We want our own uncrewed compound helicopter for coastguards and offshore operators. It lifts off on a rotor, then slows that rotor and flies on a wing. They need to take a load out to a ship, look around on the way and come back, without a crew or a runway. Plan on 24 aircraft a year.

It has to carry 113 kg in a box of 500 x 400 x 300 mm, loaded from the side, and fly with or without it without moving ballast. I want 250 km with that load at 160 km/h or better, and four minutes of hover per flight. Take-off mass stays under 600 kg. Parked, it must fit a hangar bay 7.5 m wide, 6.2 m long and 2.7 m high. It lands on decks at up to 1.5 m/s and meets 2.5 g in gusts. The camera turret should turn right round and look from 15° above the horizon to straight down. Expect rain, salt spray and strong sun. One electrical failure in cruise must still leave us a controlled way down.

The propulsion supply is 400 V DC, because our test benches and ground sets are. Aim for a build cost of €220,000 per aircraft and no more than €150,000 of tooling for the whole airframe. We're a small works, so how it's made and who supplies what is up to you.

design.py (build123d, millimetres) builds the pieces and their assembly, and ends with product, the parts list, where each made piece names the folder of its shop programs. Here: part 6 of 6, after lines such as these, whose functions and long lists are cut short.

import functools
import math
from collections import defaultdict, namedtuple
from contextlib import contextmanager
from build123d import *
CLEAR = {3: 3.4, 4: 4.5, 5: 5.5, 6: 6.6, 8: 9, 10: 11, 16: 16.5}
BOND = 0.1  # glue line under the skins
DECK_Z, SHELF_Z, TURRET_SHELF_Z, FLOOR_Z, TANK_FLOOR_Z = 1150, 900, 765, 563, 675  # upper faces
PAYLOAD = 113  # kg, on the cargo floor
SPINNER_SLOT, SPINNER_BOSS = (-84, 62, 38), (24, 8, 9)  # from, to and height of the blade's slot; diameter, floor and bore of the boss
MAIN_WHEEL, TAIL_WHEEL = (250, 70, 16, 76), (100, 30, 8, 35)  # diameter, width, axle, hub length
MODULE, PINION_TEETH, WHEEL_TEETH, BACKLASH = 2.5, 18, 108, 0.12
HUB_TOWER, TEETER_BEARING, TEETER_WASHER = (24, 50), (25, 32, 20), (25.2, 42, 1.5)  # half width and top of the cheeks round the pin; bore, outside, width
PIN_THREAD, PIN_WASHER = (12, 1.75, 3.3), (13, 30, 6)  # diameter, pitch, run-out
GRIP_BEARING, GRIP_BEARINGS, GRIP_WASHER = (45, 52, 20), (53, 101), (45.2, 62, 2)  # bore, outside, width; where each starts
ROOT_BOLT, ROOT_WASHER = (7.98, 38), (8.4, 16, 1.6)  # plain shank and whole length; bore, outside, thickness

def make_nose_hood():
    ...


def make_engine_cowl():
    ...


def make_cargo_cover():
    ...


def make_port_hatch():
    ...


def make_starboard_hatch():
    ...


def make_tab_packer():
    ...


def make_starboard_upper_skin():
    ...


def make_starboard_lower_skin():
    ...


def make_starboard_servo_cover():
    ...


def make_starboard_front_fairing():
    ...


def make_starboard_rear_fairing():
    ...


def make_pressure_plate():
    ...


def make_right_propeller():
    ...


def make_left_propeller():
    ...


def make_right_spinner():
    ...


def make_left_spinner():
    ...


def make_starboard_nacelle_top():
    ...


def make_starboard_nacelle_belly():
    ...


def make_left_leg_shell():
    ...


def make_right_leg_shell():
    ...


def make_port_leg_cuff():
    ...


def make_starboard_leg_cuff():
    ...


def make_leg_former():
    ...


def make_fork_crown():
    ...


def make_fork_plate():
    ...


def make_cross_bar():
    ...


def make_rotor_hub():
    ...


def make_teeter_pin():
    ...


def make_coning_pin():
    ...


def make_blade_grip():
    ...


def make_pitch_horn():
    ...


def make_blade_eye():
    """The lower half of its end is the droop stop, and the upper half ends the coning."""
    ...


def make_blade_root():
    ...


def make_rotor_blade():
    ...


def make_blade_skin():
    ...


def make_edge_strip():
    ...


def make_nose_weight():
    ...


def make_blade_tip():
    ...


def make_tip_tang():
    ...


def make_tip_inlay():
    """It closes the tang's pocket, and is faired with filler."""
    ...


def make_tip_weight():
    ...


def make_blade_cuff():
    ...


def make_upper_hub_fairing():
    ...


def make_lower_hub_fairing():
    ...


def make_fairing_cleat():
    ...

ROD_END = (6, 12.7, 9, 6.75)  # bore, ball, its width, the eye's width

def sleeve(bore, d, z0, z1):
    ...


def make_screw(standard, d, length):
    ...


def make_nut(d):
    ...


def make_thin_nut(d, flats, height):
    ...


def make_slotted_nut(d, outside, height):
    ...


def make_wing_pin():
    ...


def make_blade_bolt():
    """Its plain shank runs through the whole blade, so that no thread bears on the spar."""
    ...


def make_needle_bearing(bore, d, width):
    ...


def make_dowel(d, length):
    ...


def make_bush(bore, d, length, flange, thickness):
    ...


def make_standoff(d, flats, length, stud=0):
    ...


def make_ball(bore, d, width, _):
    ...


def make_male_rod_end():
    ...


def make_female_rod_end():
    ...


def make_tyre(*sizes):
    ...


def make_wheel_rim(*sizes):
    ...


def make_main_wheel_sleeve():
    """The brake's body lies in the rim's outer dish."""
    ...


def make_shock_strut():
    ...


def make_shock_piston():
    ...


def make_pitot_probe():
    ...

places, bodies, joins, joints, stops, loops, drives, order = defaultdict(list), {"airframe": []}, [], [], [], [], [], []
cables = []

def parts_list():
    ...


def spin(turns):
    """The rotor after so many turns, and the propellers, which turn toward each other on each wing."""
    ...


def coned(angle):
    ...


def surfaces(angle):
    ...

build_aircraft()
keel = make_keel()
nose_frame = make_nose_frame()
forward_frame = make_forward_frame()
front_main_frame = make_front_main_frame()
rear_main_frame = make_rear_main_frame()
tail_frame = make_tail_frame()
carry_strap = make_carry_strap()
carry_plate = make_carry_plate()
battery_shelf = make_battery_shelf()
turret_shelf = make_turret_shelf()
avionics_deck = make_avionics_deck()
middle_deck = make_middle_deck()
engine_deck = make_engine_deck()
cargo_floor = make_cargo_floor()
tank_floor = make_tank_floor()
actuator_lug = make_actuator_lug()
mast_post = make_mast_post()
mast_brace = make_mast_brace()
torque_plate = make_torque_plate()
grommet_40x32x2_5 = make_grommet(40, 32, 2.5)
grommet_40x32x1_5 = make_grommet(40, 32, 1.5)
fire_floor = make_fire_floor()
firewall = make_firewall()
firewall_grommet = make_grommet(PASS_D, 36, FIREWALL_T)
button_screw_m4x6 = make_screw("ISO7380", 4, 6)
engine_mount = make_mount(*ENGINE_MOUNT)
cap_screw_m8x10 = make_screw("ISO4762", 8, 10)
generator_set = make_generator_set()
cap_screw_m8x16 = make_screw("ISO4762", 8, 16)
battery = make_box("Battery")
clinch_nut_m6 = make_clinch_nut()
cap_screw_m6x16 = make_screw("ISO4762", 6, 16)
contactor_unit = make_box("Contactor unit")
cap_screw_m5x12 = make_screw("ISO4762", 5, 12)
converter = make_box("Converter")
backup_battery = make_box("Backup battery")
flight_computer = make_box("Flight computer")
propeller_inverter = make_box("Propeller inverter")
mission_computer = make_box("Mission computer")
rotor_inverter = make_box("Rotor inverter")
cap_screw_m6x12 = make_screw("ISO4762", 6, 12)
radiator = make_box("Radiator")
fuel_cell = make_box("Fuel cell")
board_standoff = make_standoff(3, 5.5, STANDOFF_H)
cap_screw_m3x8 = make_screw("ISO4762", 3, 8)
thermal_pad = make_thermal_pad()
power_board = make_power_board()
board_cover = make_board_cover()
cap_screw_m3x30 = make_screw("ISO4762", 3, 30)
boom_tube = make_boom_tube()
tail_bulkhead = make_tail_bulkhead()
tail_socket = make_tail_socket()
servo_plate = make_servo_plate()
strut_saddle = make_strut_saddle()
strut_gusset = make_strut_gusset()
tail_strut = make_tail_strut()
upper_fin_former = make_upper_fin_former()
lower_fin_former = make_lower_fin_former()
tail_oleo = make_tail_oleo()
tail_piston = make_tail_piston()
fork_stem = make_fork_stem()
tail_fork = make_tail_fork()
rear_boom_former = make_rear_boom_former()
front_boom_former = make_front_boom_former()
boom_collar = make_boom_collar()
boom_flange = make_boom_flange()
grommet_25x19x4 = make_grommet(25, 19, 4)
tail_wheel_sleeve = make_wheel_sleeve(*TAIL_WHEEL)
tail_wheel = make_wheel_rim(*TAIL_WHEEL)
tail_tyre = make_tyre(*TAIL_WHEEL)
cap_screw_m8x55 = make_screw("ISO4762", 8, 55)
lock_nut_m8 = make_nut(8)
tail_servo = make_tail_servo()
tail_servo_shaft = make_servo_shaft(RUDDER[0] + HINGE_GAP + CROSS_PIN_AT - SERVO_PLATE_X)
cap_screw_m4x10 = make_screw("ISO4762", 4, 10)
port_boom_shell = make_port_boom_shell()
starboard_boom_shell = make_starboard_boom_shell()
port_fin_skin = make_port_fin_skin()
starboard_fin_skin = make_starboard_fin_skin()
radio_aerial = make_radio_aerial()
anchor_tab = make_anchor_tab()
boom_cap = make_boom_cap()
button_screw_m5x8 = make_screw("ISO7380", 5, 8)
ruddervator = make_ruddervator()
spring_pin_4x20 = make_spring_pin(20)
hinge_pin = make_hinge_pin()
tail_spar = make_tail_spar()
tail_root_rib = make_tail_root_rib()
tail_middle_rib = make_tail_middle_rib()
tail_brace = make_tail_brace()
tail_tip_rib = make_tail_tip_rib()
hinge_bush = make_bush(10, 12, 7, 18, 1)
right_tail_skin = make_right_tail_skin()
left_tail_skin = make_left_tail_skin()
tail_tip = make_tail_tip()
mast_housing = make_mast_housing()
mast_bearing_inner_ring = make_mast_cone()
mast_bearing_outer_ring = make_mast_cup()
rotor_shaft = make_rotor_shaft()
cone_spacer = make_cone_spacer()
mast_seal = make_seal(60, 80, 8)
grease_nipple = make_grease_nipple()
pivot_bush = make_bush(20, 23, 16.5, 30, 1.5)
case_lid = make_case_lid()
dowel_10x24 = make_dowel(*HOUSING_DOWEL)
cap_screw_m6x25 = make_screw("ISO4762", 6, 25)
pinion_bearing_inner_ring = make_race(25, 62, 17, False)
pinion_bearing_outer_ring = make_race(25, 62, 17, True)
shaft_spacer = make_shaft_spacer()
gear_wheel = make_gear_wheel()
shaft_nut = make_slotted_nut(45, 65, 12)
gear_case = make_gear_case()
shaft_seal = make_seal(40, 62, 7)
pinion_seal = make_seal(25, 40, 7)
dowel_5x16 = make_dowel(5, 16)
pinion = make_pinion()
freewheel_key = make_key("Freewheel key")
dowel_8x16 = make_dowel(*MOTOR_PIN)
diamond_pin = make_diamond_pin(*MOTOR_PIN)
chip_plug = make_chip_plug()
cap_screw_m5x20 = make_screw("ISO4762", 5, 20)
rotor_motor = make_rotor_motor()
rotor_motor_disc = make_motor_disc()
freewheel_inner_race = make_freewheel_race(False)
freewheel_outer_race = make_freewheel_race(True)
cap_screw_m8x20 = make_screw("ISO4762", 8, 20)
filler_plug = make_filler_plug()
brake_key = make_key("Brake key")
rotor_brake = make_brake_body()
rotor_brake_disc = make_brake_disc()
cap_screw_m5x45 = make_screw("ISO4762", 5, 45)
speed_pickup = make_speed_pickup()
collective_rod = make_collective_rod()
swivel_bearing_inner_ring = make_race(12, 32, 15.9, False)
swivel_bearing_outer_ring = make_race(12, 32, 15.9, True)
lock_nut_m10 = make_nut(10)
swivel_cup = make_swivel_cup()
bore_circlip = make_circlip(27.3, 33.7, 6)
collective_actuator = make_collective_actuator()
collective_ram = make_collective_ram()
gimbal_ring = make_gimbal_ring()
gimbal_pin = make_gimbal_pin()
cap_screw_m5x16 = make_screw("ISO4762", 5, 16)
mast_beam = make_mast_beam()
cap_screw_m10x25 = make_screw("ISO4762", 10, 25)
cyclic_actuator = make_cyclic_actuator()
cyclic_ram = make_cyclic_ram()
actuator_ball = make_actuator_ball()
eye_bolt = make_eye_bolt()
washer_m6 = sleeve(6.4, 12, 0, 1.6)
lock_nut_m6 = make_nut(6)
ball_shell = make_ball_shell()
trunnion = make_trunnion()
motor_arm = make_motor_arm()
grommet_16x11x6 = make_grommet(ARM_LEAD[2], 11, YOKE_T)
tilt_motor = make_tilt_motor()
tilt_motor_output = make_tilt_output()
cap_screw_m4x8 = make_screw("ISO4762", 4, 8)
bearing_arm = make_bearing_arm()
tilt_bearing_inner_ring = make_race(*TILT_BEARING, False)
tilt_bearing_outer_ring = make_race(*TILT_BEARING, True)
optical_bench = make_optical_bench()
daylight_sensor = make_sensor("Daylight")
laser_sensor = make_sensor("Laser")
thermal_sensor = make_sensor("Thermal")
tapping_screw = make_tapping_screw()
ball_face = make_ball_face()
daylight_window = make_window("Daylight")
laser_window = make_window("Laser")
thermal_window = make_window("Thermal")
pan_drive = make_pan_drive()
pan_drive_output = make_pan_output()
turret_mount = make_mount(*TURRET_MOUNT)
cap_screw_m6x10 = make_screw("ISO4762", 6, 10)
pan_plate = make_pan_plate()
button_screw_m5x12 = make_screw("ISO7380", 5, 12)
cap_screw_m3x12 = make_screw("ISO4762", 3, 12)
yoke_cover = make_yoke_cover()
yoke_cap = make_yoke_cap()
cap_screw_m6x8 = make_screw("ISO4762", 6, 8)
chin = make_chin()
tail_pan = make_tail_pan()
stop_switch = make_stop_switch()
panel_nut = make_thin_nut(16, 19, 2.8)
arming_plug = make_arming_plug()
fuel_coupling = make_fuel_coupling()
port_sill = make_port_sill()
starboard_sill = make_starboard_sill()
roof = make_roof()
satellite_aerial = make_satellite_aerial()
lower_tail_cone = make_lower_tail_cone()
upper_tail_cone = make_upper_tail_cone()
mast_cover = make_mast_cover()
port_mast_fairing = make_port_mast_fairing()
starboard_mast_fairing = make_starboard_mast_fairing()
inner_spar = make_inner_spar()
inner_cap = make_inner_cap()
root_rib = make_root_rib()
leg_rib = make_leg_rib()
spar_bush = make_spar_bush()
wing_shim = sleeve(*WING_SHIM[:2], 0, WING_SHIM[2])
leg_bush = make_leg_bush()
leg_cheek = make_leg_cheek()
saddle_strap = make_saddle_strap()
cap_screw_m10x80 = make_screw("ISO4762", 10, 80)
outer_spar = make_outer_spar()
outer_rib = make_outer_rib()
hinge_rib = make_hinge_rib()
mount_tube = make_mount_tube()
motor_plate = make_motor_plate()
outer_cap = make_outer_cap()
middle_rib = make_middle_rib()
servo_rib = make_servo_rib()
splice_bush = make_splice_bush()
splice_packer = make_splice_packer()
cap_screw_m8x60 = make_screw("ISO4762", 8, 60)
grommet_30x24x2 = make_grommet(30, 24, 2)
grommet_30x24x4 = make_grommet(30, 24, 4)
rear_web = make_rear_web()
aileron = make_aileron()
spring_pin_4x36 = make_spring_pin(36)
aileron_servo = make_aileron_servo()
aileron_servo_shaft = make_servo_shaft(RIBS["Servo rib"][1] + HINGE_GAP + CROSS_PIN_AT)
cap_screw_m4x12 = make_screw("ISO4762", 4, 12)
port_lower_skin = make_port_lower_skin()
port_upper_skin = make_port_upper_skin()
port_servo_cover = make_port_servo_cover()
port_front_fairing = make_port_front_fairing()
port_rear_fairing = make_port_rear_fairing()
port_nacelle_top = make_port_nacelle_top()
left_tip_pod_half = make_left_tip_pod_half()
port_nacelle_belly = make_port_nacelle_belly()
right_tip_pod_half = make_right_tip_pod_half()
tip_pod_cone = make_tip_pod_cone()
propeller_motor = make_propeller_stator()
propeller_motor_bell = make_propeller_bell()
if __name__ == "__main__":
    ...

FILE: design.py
    left_propeller = make_left_propeller()
    pressure_plate = make_pressure_plate()
    cap_screw_m8x90 = make_screw("ISO4762", 8, 90)
    left_spinner = make_left_spinner()

    spinner_sleeve = sleeve(CLEAR[6], SPINNER_BOSS[2] - BOND, 0, SPINNER_BOSS[1])
    right_propeller = make_right_propeller()
    right_spinner = make_right_spinner()
    port_leg_cuff = make_port_leg_cuff()
    shock_strut = make_shock_strut()
    shock_piston = make_shock_piston()
    fork_crown = make_fork_crown()
    fork_plate = make_fork_plate()
    main_wheel_sleeve = make_main_wheel_sleeve()
    main_wheel = make_wheel_rim(*MAIN_WHEEL)
    main_tyre = make_tyre(*MAIN_WHEEL)
    cap_screw_m16x110 = make_screw("ISO4762", 16, 110)
    lock_nut_m16 = make_nut(16)
    leg_former = make_leg_former()
    button_screw_m10x55 = make_screw("ISO7380", 10, 55)
    left_leg_shell = make_left_leg_shell()
    right_leg_shell = make_right_leg_shell()
    wing_pin = make_wing_pin()
    washer_m12 = sleeve(13, 24, 0, 2.5)
    lock_nut_m12 = make_nut(12)
    starboard_lower_skin = make_starboard_lower_skin()
    starboard_upper_skin = make_starboard_upper_skin()
    starboard_servo_cover = make_starboard_servo_cover()
    starboard_front_fairing = make_starboard_front_fairing()
    starboard_rear_fairing = make_starboard_rear_fairing()
    starboard_nacelle_top = make_starboard_nacelle_top()
    starboard_nacelle_belly = make_starboard_nacelle_belly()
    starboard_leg_cuff = make_starboard_leg_cuff()
    tab_packer = make_tab_packer()
    engine_cowl = make_engine_cowl()
    cargo_cover = make_cargo_cover()
    nose_hood = make_nose_hood()
    pitot_probe = make_pitot_probe()
    port_hatch = make_port_hatch()
    starboard_hatch = make_starboard_hatch()
    cross_bar = make_cross_bar()
    cap_screw_m8x30 = make_screw("ISO4762", 8, 30)
    rotor_hub = make_rotor_hub()
    teeter_bearing = make_needle_bearing(*TEETER_BEARING)
    teeter_washer = sleeve(*TEETER_WASHER[:2], 0, TEETER_WASHER[2])
    teeter_pin = make_teeter_pin()
    heavy_washer = sleeve(*PIN_WASHER[:2], 0, PIN_WASHER[2])
    grip_washer = sleeve(*GRIP_WASHER[:2], 0, GRIP_WASHER[2])
    blade_grip = make_blade_grip()
    grip_bearing = make_needle_bearing(*GRIP_BEARING)
    pitch_horn = make_pitch_horn()
    cap_screw_m6x20 = make_screw("ISO4762", 6, 20)
    thrust_bearing_housing_washer = sleeve(32, 52, 0, 7.95)
    thrust_bearing_shaft_washer = sleeve(30, 52, 8.05, 16)
    spindle_nut = make_slotted_nut(30, 49, 20)
    blade_eye = make_blade_eye()
    coning_bush = make_bush(25, 28, 16.5, 35, 1.5)
    blade_root = make_blade_root()
    blade_cuff = make_blade_cuff()
    rotor_blade = make_rotor_blade()
    blade_bolt = make_blade_bolt()
    washer_m8 = sleeve(*ROOT_WASHER[:2], 0, ROOT_WASHER[2])
    nose_weight = make_nose_weight()
    blade_skin = make_blade_skin()
    edge_strip = make_edge_strip()
    tip_tang = make_tip_tang()
    dowel_8x24 = make_dowel(8, 24)
    blade_tip = make_blade_tip()
    tip_weight = make_tip_weight()
    dowel_8x20 = make_dowel(8, 20)
    tip_inlay = make_tip_inlay()
    coning_pin = make_coning_pin()
    link_spacer = sleeve(6.2, 9, 0, 3)
    lower_rod_end = make_male_rod_end()
    lower_rod_end_ball = make_ball(*ROD_END)
    jam_nut = make_thin_nut(6, 10, 3)
    upper_rod_end = make_female_rod_end()
    upper_rod_end_ball = make_ball(*ROD_END)
    fairing_post = make_standoff(5, 8, 40, 8)
    lower_hub_fairing = make_lower_hub_fairing()
    fairing_cleat = make_fairing_cleat()
    upper_hub_fairing = make_upper_hub_fairing()
    button_screw_m5x10 = make_screw("ISO7380", 5, 10)
    assembly = Compound(children=[
        *[at * keel for at in places["Keel"]],  # Keel
        *[at * nose_frame for at in places["Nose frame"]],  # Nose frame
        *[at * forward_frame for at in places["Forward frame"]],  # Forward frame
        *[at * front_main_frame for at in places["Front main frame"]],  # Front main frame
        *[at * rear_main_frame for at in places["Rear main frame"]],  # Rear main frame
        *[at * tail_frame for at in places["Tail frame"]],  # Tail frame
        *[at * carry_strap for at in places["Carry strap"]],  # Carry strap
        *[at * carry_plate for at in places["Carry plate"]],  # Carry plate
        *[at * battery_shelf for at in places["Battery shelf"]],  # Battery shelf
        *[at * turret_shelf for at in places["Turret shelf"]],  # Turret shelf
        *[at * avionics_deck for at in places["Avionics deck"]],  # Avionics deck
        *[at * middle_deck for at in places["Middle deck"]],  # Middle deck
        *[at * engine_deck for at in places["Engine deck"]],  # Engine deck
        *[at * cargo_floor for at in places["Cargo floor"]],  # Cargo floor
        *[at * tank_floor for at in places["Tank floor"]],  # Tank floor
        *[at * actuator_lug for at in places["Actuator lug"]],  # Actuator lug
        *[at * mast_post for at in places["Mast post"]],  # Mast post
        *[at * mast_brace for at in places["Mast brace"]],  # Mast brace
        *[at * torque_plate for at in places["Torque plate"]],  # Torque plate
        *[at * grommet_40x32x2_5 for at in places["Grommet 40x32x2.5"]],  # Grommet 40x32x2.5
        *[at * grommet_40x32x1_5 for at in places["Grommet 40x32x1.5"]],  # Grommet 40x32x1.5
        *[at * fire_floor for at in places["Fire floor"]],  # Fire floor
        *[at * firewall for at in places["Firewall"]],  # Firewall
        *[at * firewall_grommet for at in places["Firewall grommet"]],  # Firewall grommet
        *[at * button_screw_m4x6 for at in places["Button screw M4x6"]],  # Button screw M4x6
        *[at * engine_mount for at in places["Engine mount"]],  # Engine mount
        *[at * cap_screw_m8x10 for at in places["Cap screw M8x10"]],  # Cap screw M8x10
        *[at * generator_set for at in places["Generator set"]],  # Generator set
        *[at * cap_screw_m8x16 for at in places["Cap screw M8x16"]],  # Cap screw M8x16
        *[at * battery for at in places["Battery"]],  # Battery
        *[at * clinch_nut_m6 for at in places["Clinch nut M6"]],  # Clinch nut M6
        *[at * cap_screw_m6x16 for at in places["Cap screw M6x16"]],  # Cap screw M6x16
        *[at * contactor_unit for at in places["Contactor unit"]],  # Contactor unit
        *[at * cap_screw_m5x12 for at in places["Cap screw M5x12"]],  # Cap screw M5x12
        *[at * converter for at in places["Converter"]],  # Converter
        *[at * backup_battery for at in places["Backup battery"]],  # Backup battery
        *[at * flight_computer for at in places["Flight computer"]],  # Flight computer
        *[at * propeller_inverter for at in places["Propeller inverter"]],  # Propeller inverter
        *[at * mission_computer for at in places["Mission computer"]],  # Mission computer
        *[at * rotor_inverter for at in places["Rotor inverter"]],  # Rotor inverter
        *[at * cap_screw_m6x12 for at in places["Cap screw M6x12"]],  # Cap screw M6x12
        *[at * radiator for at in places["Radiator"]],  # Radiator
        *[at * fuel_cell for at in places["Fuel cell"]],  # Fuel cell
        *[at * board_standoff for at in places["Board standoff"]],  # Board standoff
        *[at * cap_screw_m3x8 for at in places["Cap screw M3x8"]],  # Cap screw M3x8
        *[at * thermal_pad for at in places["Thermal pad"]],  # Thermal pad
        *[at * power_board for at in places["Power board"]],  # Power board
        *[at * board_cover for at in places["Board cover"]],  # Board cover
        *[at * cap_screw_m3x30 for at in places["Cap screw M3x30"]],  # Cap screw M3x30
        *[at * boom_tube for at in places["Boom tube"]],  # Boom tube
        *[at * tail_bulkhead for at in places["Tail bulkhead"]],  # Tail bulkhead
        *[at * tail_socket for at in places["Tail socket"]],  # Tail socket
        *[at * servo_plate for at in places["Servo plate"]],  # Servo plate
        *[at * strut_saddle for at in places["Strut saddle"]],  # Strut saddle
        *[at * strut_gusset for at in places["Strut gusset"]],  # Strut gusset
        *[at * tail_strut for at in places["Tail strut"]],  # Tail strut
        *[at * upper_fin_former for at in places["Upper fin former"]],  # Upper fin former
        *[at * lower_fin_former for at in places["Lower fin former"]],  # Lower fin former
        *[at * tail_oleo for at in places["Tail oleo"]],  # Tail oleo
        *[at * tail_piston for at in places["Tail piston"]],  # Tail piston
        *[at * fork_stem for at in places["Fork stem"]],  # Fork stem
        *[at * tail_fork for at in places["Tail fork"]],  # Tail fork
        *[at * rear_boom_former for at in places["Rear boom former"]],  # Rear boom former
        *[at * front_boom_former for at in places["Front boom former"]],  # Front boom former
        *[at * boom_collar for at in places["Boom collar"]],  # Boom collar
        *[at * boom_flange for at in places["Boom flange"]],  # Boom flange
        *[at * grommet_25x19x4 for at in places["Grommet 25x19x4"]],  # Grommet 25x19x4
        *[at * tail_wheel_sleeve for at in places["Tail wheel sleeve"]],  # Tail wheel sleeve
        *[at * tail_wheel for at in places["Tail wheel"]],  # Tail wheel
        *[at * tail_tyre for at in places["Tail tyre"]],  # Tail tyre
        *[at * cap_screw_m8x55 for at in places["Cap screw M8x55"]],  # Cap screw M8x55
        *[at * lock_nut_m8 for at in places["Lock nut M8"]],  # Lock nut M8
        *[at * tail_servo for at in places["Tail servo"]],  # Tail servo
        *[at * tail_servo_shaft for at in places["Tail servo shaft"]],  # Tail servo shaft
        *[at * cap_screw_m4x10 for at in places["Cap screw M4x10"]],  # Cap screw M4x10
        *[at * port_boom_shell for at in places["Port boom shell"]],  # Port boom shell
        *[at * starboard_boom_shell for at in places["Starboard boom shell"]],  # Starboard boom shell
        *[at * port_fin_skin for at in places["Port fin skin"]],  # Port fin skin
        *[at * starboard_fin_skin for at in places["Starboard fin skin"]],  # Starboard fin skin
        *[at * radio_aerial for at in places["Radio aerial"]],  # Radio aerial
        *[at * anchor_tab for at in places["Anchor tab"]],  # Anchor tab
        *[at * boom_cap for at in places["Boom cap"]],  # Boom cap
        *[at * button_screw_m5x8 for at in places["Button screw M5x8"]],  # Button screw M5x8
        *[at * ruddervator for at in places["Ruddervator"]],  # Ruddervator
        *[at * spring_pin_4x20 for at in places["Spring pin 4x20"]],  # Spring pin 4x20
        *[at * hinge_pin for at in places["Hinge pin"]],  # Hinge pin
        *[at * tail_spar for at in places["Tail spar"]],  # Tail spar
        *[at * tail_root_rib for at in places["Tail root rib"]],  # Tail root rib
        *[at * tail_middle_rib for at in places["Tail middle rib"]],  # Tail middle rib
        *[at * tail_brace for at in places["Tail brace"]],  # Tail brace
        *[at * tail_tip_rib for at in places["Tail tip rib"]],  # Tail tip rib
        *[at * hinge_bush for at in places["Hinge bush"]],  # Hinge bush
        *[at * right_tail_skin for at in places["Right tail skin"]],  # Right tail skin
        *[at * left_tail_skin for at in places["Left tail skin"]],  # Left tail skin
        *[at * tail_tip for at in places["Tail tip"]],  # Tail tip
        *[at * mast_housing for at in places["Mast housing"]],  # Mast housing
        *[at * mast_bearing_inner_ring for at in places["Mast bearing inner ring"]],  # Mast bearing inner ring
        *[at * mast_bearing_outer_ring for at in places["Mast bearing outer ring"]],  # Mast bearing outer ring
        *[at * rotor_shaft for at in places["Rotor shaft"]],  # Rotor shaft
        *[at * cone_spacer for at in places["Cone spacer"]],  # Cone spacer
        *[at * mast_seal for at in places["Mast seal"]],  # Mast seal
        *[at * grease_nipple for at in places["Grease nipple"]],  # Grease nipple
        *[at * pivot_bush for at in places["Pivot bush"]],  # Pivot bush
        *[at * case_lid for at in places["Case lid"]],  # Case lid
        *[at * dowel_10x24 for at in places["Dowel 10x24"]],  # Dowel 10x24
        *[at * cap_screw_m6x25 for at in places["Cap screw M6x25"]],  # Cap screw M6x25
        *[at * pinion_bearing_inner_ring for at in places["Pinion bearing inner ring"]],  # Pinion bearing inner ring
        *[at * pinion_bearing_outer_ring for at in places["Pinion bearing outer ring"]],  # Pinion bearing outer ring
        *[at * shaft_spacer for at in places["Shaft spacer"]],  # Shaft spacer
        *[at * gear_wheel for at in places["Gear wheel"]],  # Gear wheel
        *[at * shaft_nut for at in places["Shaft nut"]],  # Shaft nut
        *[at * gear_case for at in places["Gear case"]],  # Gear case
        *[at * shaft_seal for at in places["Shaft seal"]],  # Shaft seal
        *[at * pinion_seal for at in places["Pinion seal"]],  # Pinion seal
        *[at * dowel_5x16 for at in places["Dowel 5x16"]],  # Dowel 5x16
        *[at * pinion for at in places["Pinion"]],  # Pinion
        *[at * freewheel_key for at in places["Freewheel key"]],  # Freewheel key
        *[at * dowel_8x16 for at in places["Dowel 8x16"]],  # Dowel 8x16
        *[at * diamond_pin for at in places["Diamond pin"]],  # Diamond pin
        *[at * chip_plug for at in places["Chip plug"]],  # Chip plug
        *[at * cap_screw_m5x20 for at in places["Cap screw M5x20"]],  # Cap screw M5x20
        *[at * rotor_motor for at in places["Rotor motor"]],  # Rotor motor
        *[at * rotor_motor_disc for at in places["Rotor motor disc"]],  # Rotor motor disc
        *[at * freewheel_inner_race for at in places["Freewheel inner race"]],  # Freewheel inner race
        *[at * freewheel_outer_race for at in places["Freewheel outer race"]],  # Freewheel outer race
        *[at * cap_screw_m8x20 for at in places["Cap screw M8x20"]],  # Cap screw M8x20
        *[at * filler_plug for at in places["Filler plug"]],  # Filler plug
        *[at * brake_key for at in places["Brake key"]],  # Brake key
        *[at * rotor_brake for at in places["Rotor brake"]],  # Rotor brake
        *[at * rotor_brake_disc for at in places["Rotor brake disc"]],  # Rotor brake disc
        *[at * cap_screw_m5x45 for at in places["Cap screw M5x45"]],  # Cap screw M5x45
        *[at * speed_pickup for at in places["Speed pickup"]],  # Speed pickup
        *[at * collective_rod for at in places["Collective rod"]],  # Collective rod
        *[at * swivel_bearing_inner_ring for at in places["Swivel bearing inner ring"]],  # Swivel bearing inner ring
        *[at * swivel_bearing_outer_ring for at in places["Swivel bearing outer ring"]],  # Swivel bearing outer ring
        *[at * lock_nut_m10 for at in places["Lock nut M10"]],  # Lock nut M10
        *[at * swivel_cup for at in places["Swivel cup"]],  # Swivel cup
        *[at * bore_circlip for at in places["Bore circlip"]],  # Bore circlip
        *[at * collective_actuator for at in places["Collective actuator"]],  # Collective actuator
        *[at * collective_ram for at in places["Collective ram"]],  # Collective ram
        *[at * gimbal_ring for at in places["Gimbal ring"]],  # Gimbal ring
        *[at * gimbal_pin for at in places["Gimbal pin"]],  # Gimbal pin
        *[at * cap_screw_m5x16 for at in places["Cap screw M5x16"]],  # Cap screw M5x16
        *[at * mast_beam for at in places["Mast beam"]],  # Mast beam
        *[at * cap_screw_m10x25 for at in places["Cap screw M10x25"]],  # Cap screw M10x25
        *[at * cyclic_actuator for at in places["Cyclic actuator"]],  # Cyclic actuator
        *[at * cyclic_ram for at in places["Cyclic ram"]],  # Cyclic ram
        *[at * actuator_ball for at in places["Actuator ball"]],  # Actuator ball
        *[at * eye_bolt for at in places["Eye bolt"]],  # Eye bolt
        *[at * washer_m6 for at in places["Washer M6"]],  # Washer M6
        *[at * lock_nut_m6 for at in places["Lock nut M6"]],  # Lock nut M6
        *[at * ball_shell for at in places["Ball shell"]],  # Ball shell
        *[at * trunnion for at in places["Trunnion"]],  # Trunnion
        *[at * motor_arm for at in places["Motor arm"]],  # Motor arm
        *[at * grommet_16x11x6 for at in places["Grommet 16x11x6"]],  # Grommet 16x11x6
        *[at * tilt_motor for at in places["Tilt motor"]],  # Tilt motor
        *[at * tilt_motor_output for at in places["Tilt motor output"]],  # Tilt motor output
        *[at * cap_screw_m4x8 for at in places["Cap screw M4x8"]],  # Cap screw M4x8
        *[at * bearing_arm for at in places["Bearing arm"]],  # Bearing arm
        *[at * tilt_bearing_inner_ring for at in places["Tilt bearing inner ring"]],  # Tilt bearing inner ring
        *[at * tilt_bearing_outer_ring for at in places["Tilt bearing outer ring"]],  # Tilt bearing outer ring
        *[at * optical_bench for at in places["Optical bench"]],  # Optical bench
        *[at * daylight_sensor for at in places["Daylight sensor"]],  # Daylight sensor
        *[at * laser_sensor for at in places["Laser sensor"]],  # Laser sensor
        *[at * thermal_sensor for at in places["Thermal sensor"]],  # Thermal sensor
        *[at * tapping_screw for at in places["Tapping screw"]],  # Tapping screw
        *[at * ball_face for at in places["Ball face"]],  # Ball face
        *[at * daylight_window for at in places["Daylight window"]],  # Daylight window
        *[at * laser_window for at in places["Laser window"]],  # Laser window
        *[at * thermal_window for at in places["Thermal window"]],  # Thermal window
        *[at * pan_drive for at in places["Pan drive"]],  # Pan drive
        *[at * pan_drive_output for at in places["Pan drive output"]],  # Pan drive output
        *[at * turret_mount for at in places["Turret mount"]],  # Turret mount
        *[at * cap_screw_m6x10 for at in places["Cap screw M6x10"]],  # Cap screw M6x10
        *[at * pan_plate for at in places["Pan plate"]],  # Pan plate
        *[at * button_screw_m5x12 for at in places["Button screw M5x12"]],  # Button screw M5x12
        *[at * cap_screw_m3x12 for at in places["Cap screw M3x12"]],  # Cap screw M3x12
        *[at * yoke_cover for at in places["Yoke cover"]],  # Yoke cover
        *[at * yoke_cap for at in places["Yoke cap"]],  # Yoke cap
        *[at * cap_screw_m6x8 for at in places["Cap screw M6x8"]],  # Cap screw M6x8
        *[at * chin for at in places["Chin"]],  # Chin
        *[at * tail_pan for at in places["Tail pan"]],  # Tail pan
        *[at * stop_switch for at in places["Stop switch"]],  # Stop switch
        *[at * panel_nut for at in places["Panel nut"]],  # Panel nut
        *[at * arming_plug for at in places["Arming plug"]],  # Arming plug
        *[at * fuel_coupling for at in places["Fuel coupling"]],  # Fuel coupling
        *[at * port_sill for at in places["Port sill"]],  # Port sill
        *[at * starboard_sill for at in places["Starboard sill"]],  # Starboard sill
        *[at * roof for at in places["Roof"]],  # Roof
        *[at * satellite_aerial for at in places["Satellite aerial"]],  # Satellite aerial
        *[at * lower_tail_cone for at in places["Lower tail cone"]],  # Lower tail cone
        *[at * upper_tail_cone for at in places["Upper tail cone"]],  # Upper tail cone
        *[at * mast_cover for at in places["Mast cover"]],  # Mast cover
        *[at * port_mast_fairing for at in places["Port mast fairing"]],  # Port mast fairing
        *[at * starboard_mast_fairing for at in places["Starboard mast fairing"]],  # Starboard mast fairing
        *[at * inner_spar for at in places["Inner spar"]],  # Inner spar
        *[at * inner_cap for at in places["Inner cap"]],  # Inner cap
        *[at * root_rib for at in places["Root rib"]],  # Root rib
        *[at * leg_rib for at in places["Leg rib"]],  # Leg rib
        *[at * spar_bush for at in places["Spar bush"]],  # Spar bush
        *[at * wing_shim for at in places["Wing shim"]],  # Wing shim
        *[at * leg_bush for at in places["Leg bush"]],  # Leg bush
        *[at * leg_cheek for at in places["Leg cheek"]],  # Leg cheek
        *[at * saddle_strap for at in places["Saddle strap"]],  # Saddle strap
        *[at * cap_screw_m10x80 for at in places["Cap screw M10x80"]],  # Cap screw M10x80
        *[at * outer_spar for at in places["Outer spar"]],  # Outer spar
        *[at * outer_rib for at in places["Outer rib"]],  # Outer rib
        *[at * hinge_rib for at in places["Hinge rib"]],  # Hinge rib
        *[at * mount_tube for at in places["Mount tube"]],  # Mount tube
        *[at * motor_plate for at in places["Motor plate"]],  # Motor plate
        *[at * outer_cap for at in places["Outer cap"]],  # Outer cap
        *[at * middle_rib for at in places["Middle rib"]],  # Middle rib
        *[at * servo_rib for at in places["Servo rib"]],  # Servo rib
        *[at * splice_bush for at in places["Splice bush"]],  # Splice bush
        *[at * splice_packer for at in places["Splice packer"]],  # Splice packer
        *[at * cap_screw_m8x60 for at in places["Cap screw M8x60"]],  # Cap screw M8x60
        *[at * grommet_30x24x2 for at in places["Grommet 30x24x2"]],  # Grommet 30x24x2
        *[at * grommet_30x24x4 for at in places["Grommet 30x24x4"]],  # Grommet 30x24x4
        *[at * rear_web for at in places["Rear web"]],  # Rear web
        *[at * aileron for at in places["Aileron"]],  # Aileron
        *[at * spring_pin_4x36 for at in places["Spring pin 4x36"]],  # Spring pin 4x36
        *[at * aileron_servo for at in places["Aileron servo"]],  # Aileron servo
        *[at * aileron_servo_shaft for at in places["Aileron servo shaft"]],  # Aileron servo shaft
        *[at * cap_screw_m4x12 for at in places["Cap screw M4x12"]],  # Cap screw M4x12
        *[at * port_lower_skin for at in places["Port lower skin"]],  # Port lower skin
        *[at * port_upper_skin for at in places["Port upper skin"]],  # Port upper skin
        *[at * port_servo_cover for at in places["Port servo cover"]],  # Port servo cover
        *[at * port_front_fairing for at in places["Port front fairing"]],  # Port front fairing
        *[at * port_rear_fairing for at in places["Port rear fairing"]],  # Port rear fairing
        *[at * port_nacelle_top for at in places["Port nacelle top"]],  # Port nacelle top
        *[at * left_tip_pod_half for at in places["Left tip pod half"]],  # Left tip pod half
        *[at * port_nacelle_belly for at in places["Port nacelle belly"]],  # Port nacelle belly
        *[at * right_tip_pod_half for at in places["Right tip pod half"]],  # Right tip pod half
        *[at * tip_pod_cone for at in places["Tip pod cone"]],  # Tip pod cone
        *[at * propeller_motor for at in places["Propeller motor"]],  # Propeller motor
        *[at * propeller_motor_bell for at in places["Propeller motor bell"]],  # Propeller motor bell
        *[at * left_propeller for at in places["Left propeller"]],  # Left propeller
        *[at * pressure_plate for at in places["Pressure plate"]],  # Pressure plate
        *[at * cap_screw_m8x90 for at in places["Cap screw M8x90"]],  # Cap screw M8x90
        *[at * left_spinner for at in places["Left spinner"]],  # Left spinner
        *[at * spinner_sleeve for at in places["Spinner sleeve"]],  # Spinner sleeve
        *[at * right_propeller for at in places["Right propeller"]],  # Right propeller
        *[at * right_spinner for at in places["Right spinner"]],  # Right spinner
        *[at * port_leg_cuff for at in places["Port leg cuff"]],  # Port leg cuff
        *[at * shock_strut for at in places["Shock strut"]],  # Shock strut
        *[at * shock_piston for at in places["Shock piston"]],  # Shock piston
        *[at * fork_crown for at in places["Fork crown"]],  # Fork crown
        *[at * fork_plate for at in places["Fork plate"]],  # Fork plate
        *[at * main_wheel_sleeve for at in places["Main wheel sleeve"]],  # Main wheel sleeve
        *[at * main_wheel for at in places["Main wheel"]],  # Main wheel
        *[at * main_tyre for at in places["Main tyre"]],  # Main tyre
        *[at * cap_screw_m16x110 for at in places["Cap screw M16x110"]],  # Cap screw M16x110
        *[at * lock_nut_m16 for at in places["Lock nut M16"]],  # Lock nut M16
        *[at * leg_former for at in places["Leg former"]],  # Leg former
        *[at * button_screw_m10x55 for at in places["Button screw M10x55"]],  # Button screw M10x55
        *[at * left_leg_shell for at in places["Left leg shell"]],  # Left leg shell
        *[at * right_leg_shell for at in places["Right leg shell"]],  # Right leg shell
        *[at * wing_pin for at in places["Wing pin"]],  # Wing pin
        *[at * washer_m12 for at in places["Washer M12"]],  # Washer M12
        *[at * lock_nut_m12 for at in places["Lock nut M12"]],  # Lock nut M12
        *[at * starboard_lower_skin for at in places["Starboard lower skin"]],  # Starboard lower skin
        *[at * starboard_upper_skin for at in places["Starboard upper skin"]],  # Starboard upper skin
        *[at * starboard_servo_cover for at in places["Starboard servo cover"]],  # Starboard servo cover
        *[at * starboard_front_fairing for at in places["Starboard front fairing"]],  # Starboard front fairing
        *[at * starboard_rear_fairing for at in places["Starboard rear fairing"]],  # Starboard rear fairing
        *[at * starboard_nacelle_top for at in places["Starboard nacelle top"]],  # Starboard nacelle top
        *[at * starboard_nacelle_belly for at in places["Starboard nacelle belly"]],  # Starboard nacelle belly
        *[at * starboard_leg_cuff for at in places["Starboard leg cuff"]],  # Starboard leg cuff
        *[at * tab_packer for at in places["Tab packer"]],  # Tab packer
        *[at * engine_cowl for at in places["Engine cowl"]],  # Engine cowl
        *[at * cargo_cover for at in places["Cargo cover"]],  # Cargo cover
        *[at * nose_hood for at in places["Nose hood"]],  # Nose hood
        *[at * pitot_probe for at in places["Pitot probe"]],  # Pitot probe
        *[at * port_hatch for at in places["Port hatch"]],  # Port hatch
        *[at * starboard_hatch for at in places["Starboard hatch"]],  # Starboard hatch
        *[at * cross_bar for at in places["Cross bar"]],  # Cross bar
        *[at * cap_screw_m8x30 for at in places["Cap screw M8x30"]],  # Cap screw M8x30
        *[at * rotor_hub for at in places["Rotor hub"]],  # Rotor hub
        *[at * teeter_bearing for at in places["Teeter bearing"]],  # Teeter bearing
        *[at * teeter_washer for at in places["Teeter washer"]],  # Teeter washer
        *[at * teeter_pin for at in places["Teeter pin"]],  # Teeter pin
        *[at * heavy_washer for at in places["Heavy washer"]],  # Heavy washer
        *[at * grip_washer for at in places["Grip washer"]],  # Grip washer
        *[at * blade_grip for at in places["Blade grip"]],  # Blade grip
        *[at * grip_bearing for at in places["Grip bearing"]],  # Grip bearing
        *[at * pitch_horn for at in places["Pitch horn"]],  # Pitch horn
        *[at * cap_screw_m6x20 for at in places["Cap screw M6x20"]],  # Cap screw M6x20
        *[at * thrust_bearing_housing_washer for at in places["Thrust bearing housing washer"]],  # Thrust bearing housing washer
        *[at * thrust_bearing_shaft_washer for at in places["Thrust bearing shaft washer"]],  # Thrust bearing shaft washer
        *[at * spindle_nut for at in places["Spindle nut"]],  # Spindle nut
        *[at * blade_eye for at in places["Blade eye"]],  # Blade eye
        *[at * coning_bush for at in places["Coning bush"]],  # Coning bush
        *[at * blade_root for at in places["Blade root"]],  # Blade root
        *[at * blade_cuff for at in places["Blade cuff"]],  # Blade cuff
        *[at * rotor_blade for at in places["Rotor blade"]],  # Rotor blade
        *[at * blade_bolt for at in places["Blade bolt"]],  # Blade bolt
        *[at * washer_m8 for at in places["Washer M8"]],  # Washer M8
        *[at * nose_weight for at in places["Nose weight"]],  # Nose weight
        *[at * blade_skin for at in places["Blade skin"]],  # Blade skin
        *[at * edge_strip for at in places["Edge strip"]],  # Edge strip
        *[at * tip_tang for at in places["Tip tang"]],  # Tip tang
        *[at * dowel_8x24 for at in places["Dowel 8x24"]],  # Dowel 8x24
        *[at * blade_tip for at in places["Blade tip"]],  # Blade tip
        *[at * tip_weight for at in places["Tip weight"]],  # Tip weight
        *[at * dowel_8x20 for at in places["Dowel 8x20"]],  # Dowel 8x20
        *[at * tip_inlay for at in places["Tip inlay"]],  # Tip inlay
        *[at * coning_pin for at in places["Coning pin"]],  # Coning pin
        *[at * link_spacer for at in places["Link spacer"]],  # Link spacer
        *[at * lower_rod_end for at in places["Lower rod end"]],  # Lower rod end
        *[at * lower_rod_end_ball for at in places["Lower rod end ball"]],  # Lower rod end ball
        *[at * jam_nut for at in places["Jam nut"]],  # Jam nut
        *[at * upper_rod_end for at in places["Upper rod end"]],  # Upper rod end
        *[at * upper_rod_end_ball for at in places["Upper rod end ball"]],  # Upper rod end ball
        *[at * fairing_post for at in places["Fairing post"]],  # Fairing post
        *[at * lower_hub_fairing for at in places["Lower hub fairing"]],  # Lower hub fairing
        *[at * fairing_cleat for at in places["Fairing cleat"]],  # Fairing cleat
        *[at * upper_hub_fairing for at in places["Upper hub fairing"]],  # Upper hub fairing
        *[at * button_screw_m5x10 for at in places["Button screw M5x10"]],  # Button screw M5x10
    ])

    product = {
        "name": "Slowed-rotor compound drone",
        "yearly": 24,
        "balances": True,
        "pieces": parts_list(),
        "bodies": bodies,
        "joins": joins,
        "joints": joints,
        "loops": loops,
        "stops": stops,
        "couples": [{"follows": "pinion", "drive": "rotor", "ratio": -WHEEL_TEETH / PINION_TEETH, "between": ["Pinion-1", "Gear wheel-1"]}],
        "drives": drives,
        "tools": [{"on": "Cargo floor-1", "at": [0, 0, FLOOR_Z], "payload_kg": PAYLOAD}],
        # Pin holes that are reamed through both pieces at assembly, which then stay a marked pair; lid and case are clamped with a mandrel through their bearing seats
        "tolerances": {"together": [["Rotor blade", "Tip tang"], ["Rotor blade", "Blade root"], ["Gear case", "Case lid"], ["Mast housing", "Case lid"]]},
        "cables": cables,
        "order": order,
        "carries": [{"on": ["Cargo floor-1"], "newtons": round(PAYLOAD * 9.81)}],
        "show": [{"move": {"turret pan": -40, "turret tilt": 30, "mast roll": 4, "teeter": -4, **surfaces(18)}, "seconds": 1},
                 {"move": {**spin(0.5), "mast roll": 0, "teeter": 0, "collective": 18, **coned(3), **surfaces(-18)}, "seconds": 1.2},
                 {"move": {**spin(2), "mast pitch": 8, "collective": 10, "turret pan": 50, "turret tilt": 70, **surfaces(0)}, "seconds": 1.8, "steady": True},
                 {"move": {**spin(3), "mast pitch": -3, "collective": 0, **coned(0), "turret pan": 0, "turret tilt": 0}, "seconds": 2, "steady": True}],
        "spec": {"size": [6310, 5560, 2180], "volts": 400, "grams": 302000},  # 400 V DC. The mass is an estimate for carbon; in aluminium and ASA it is 347 kg, and about 490 with payload and fuel
    }
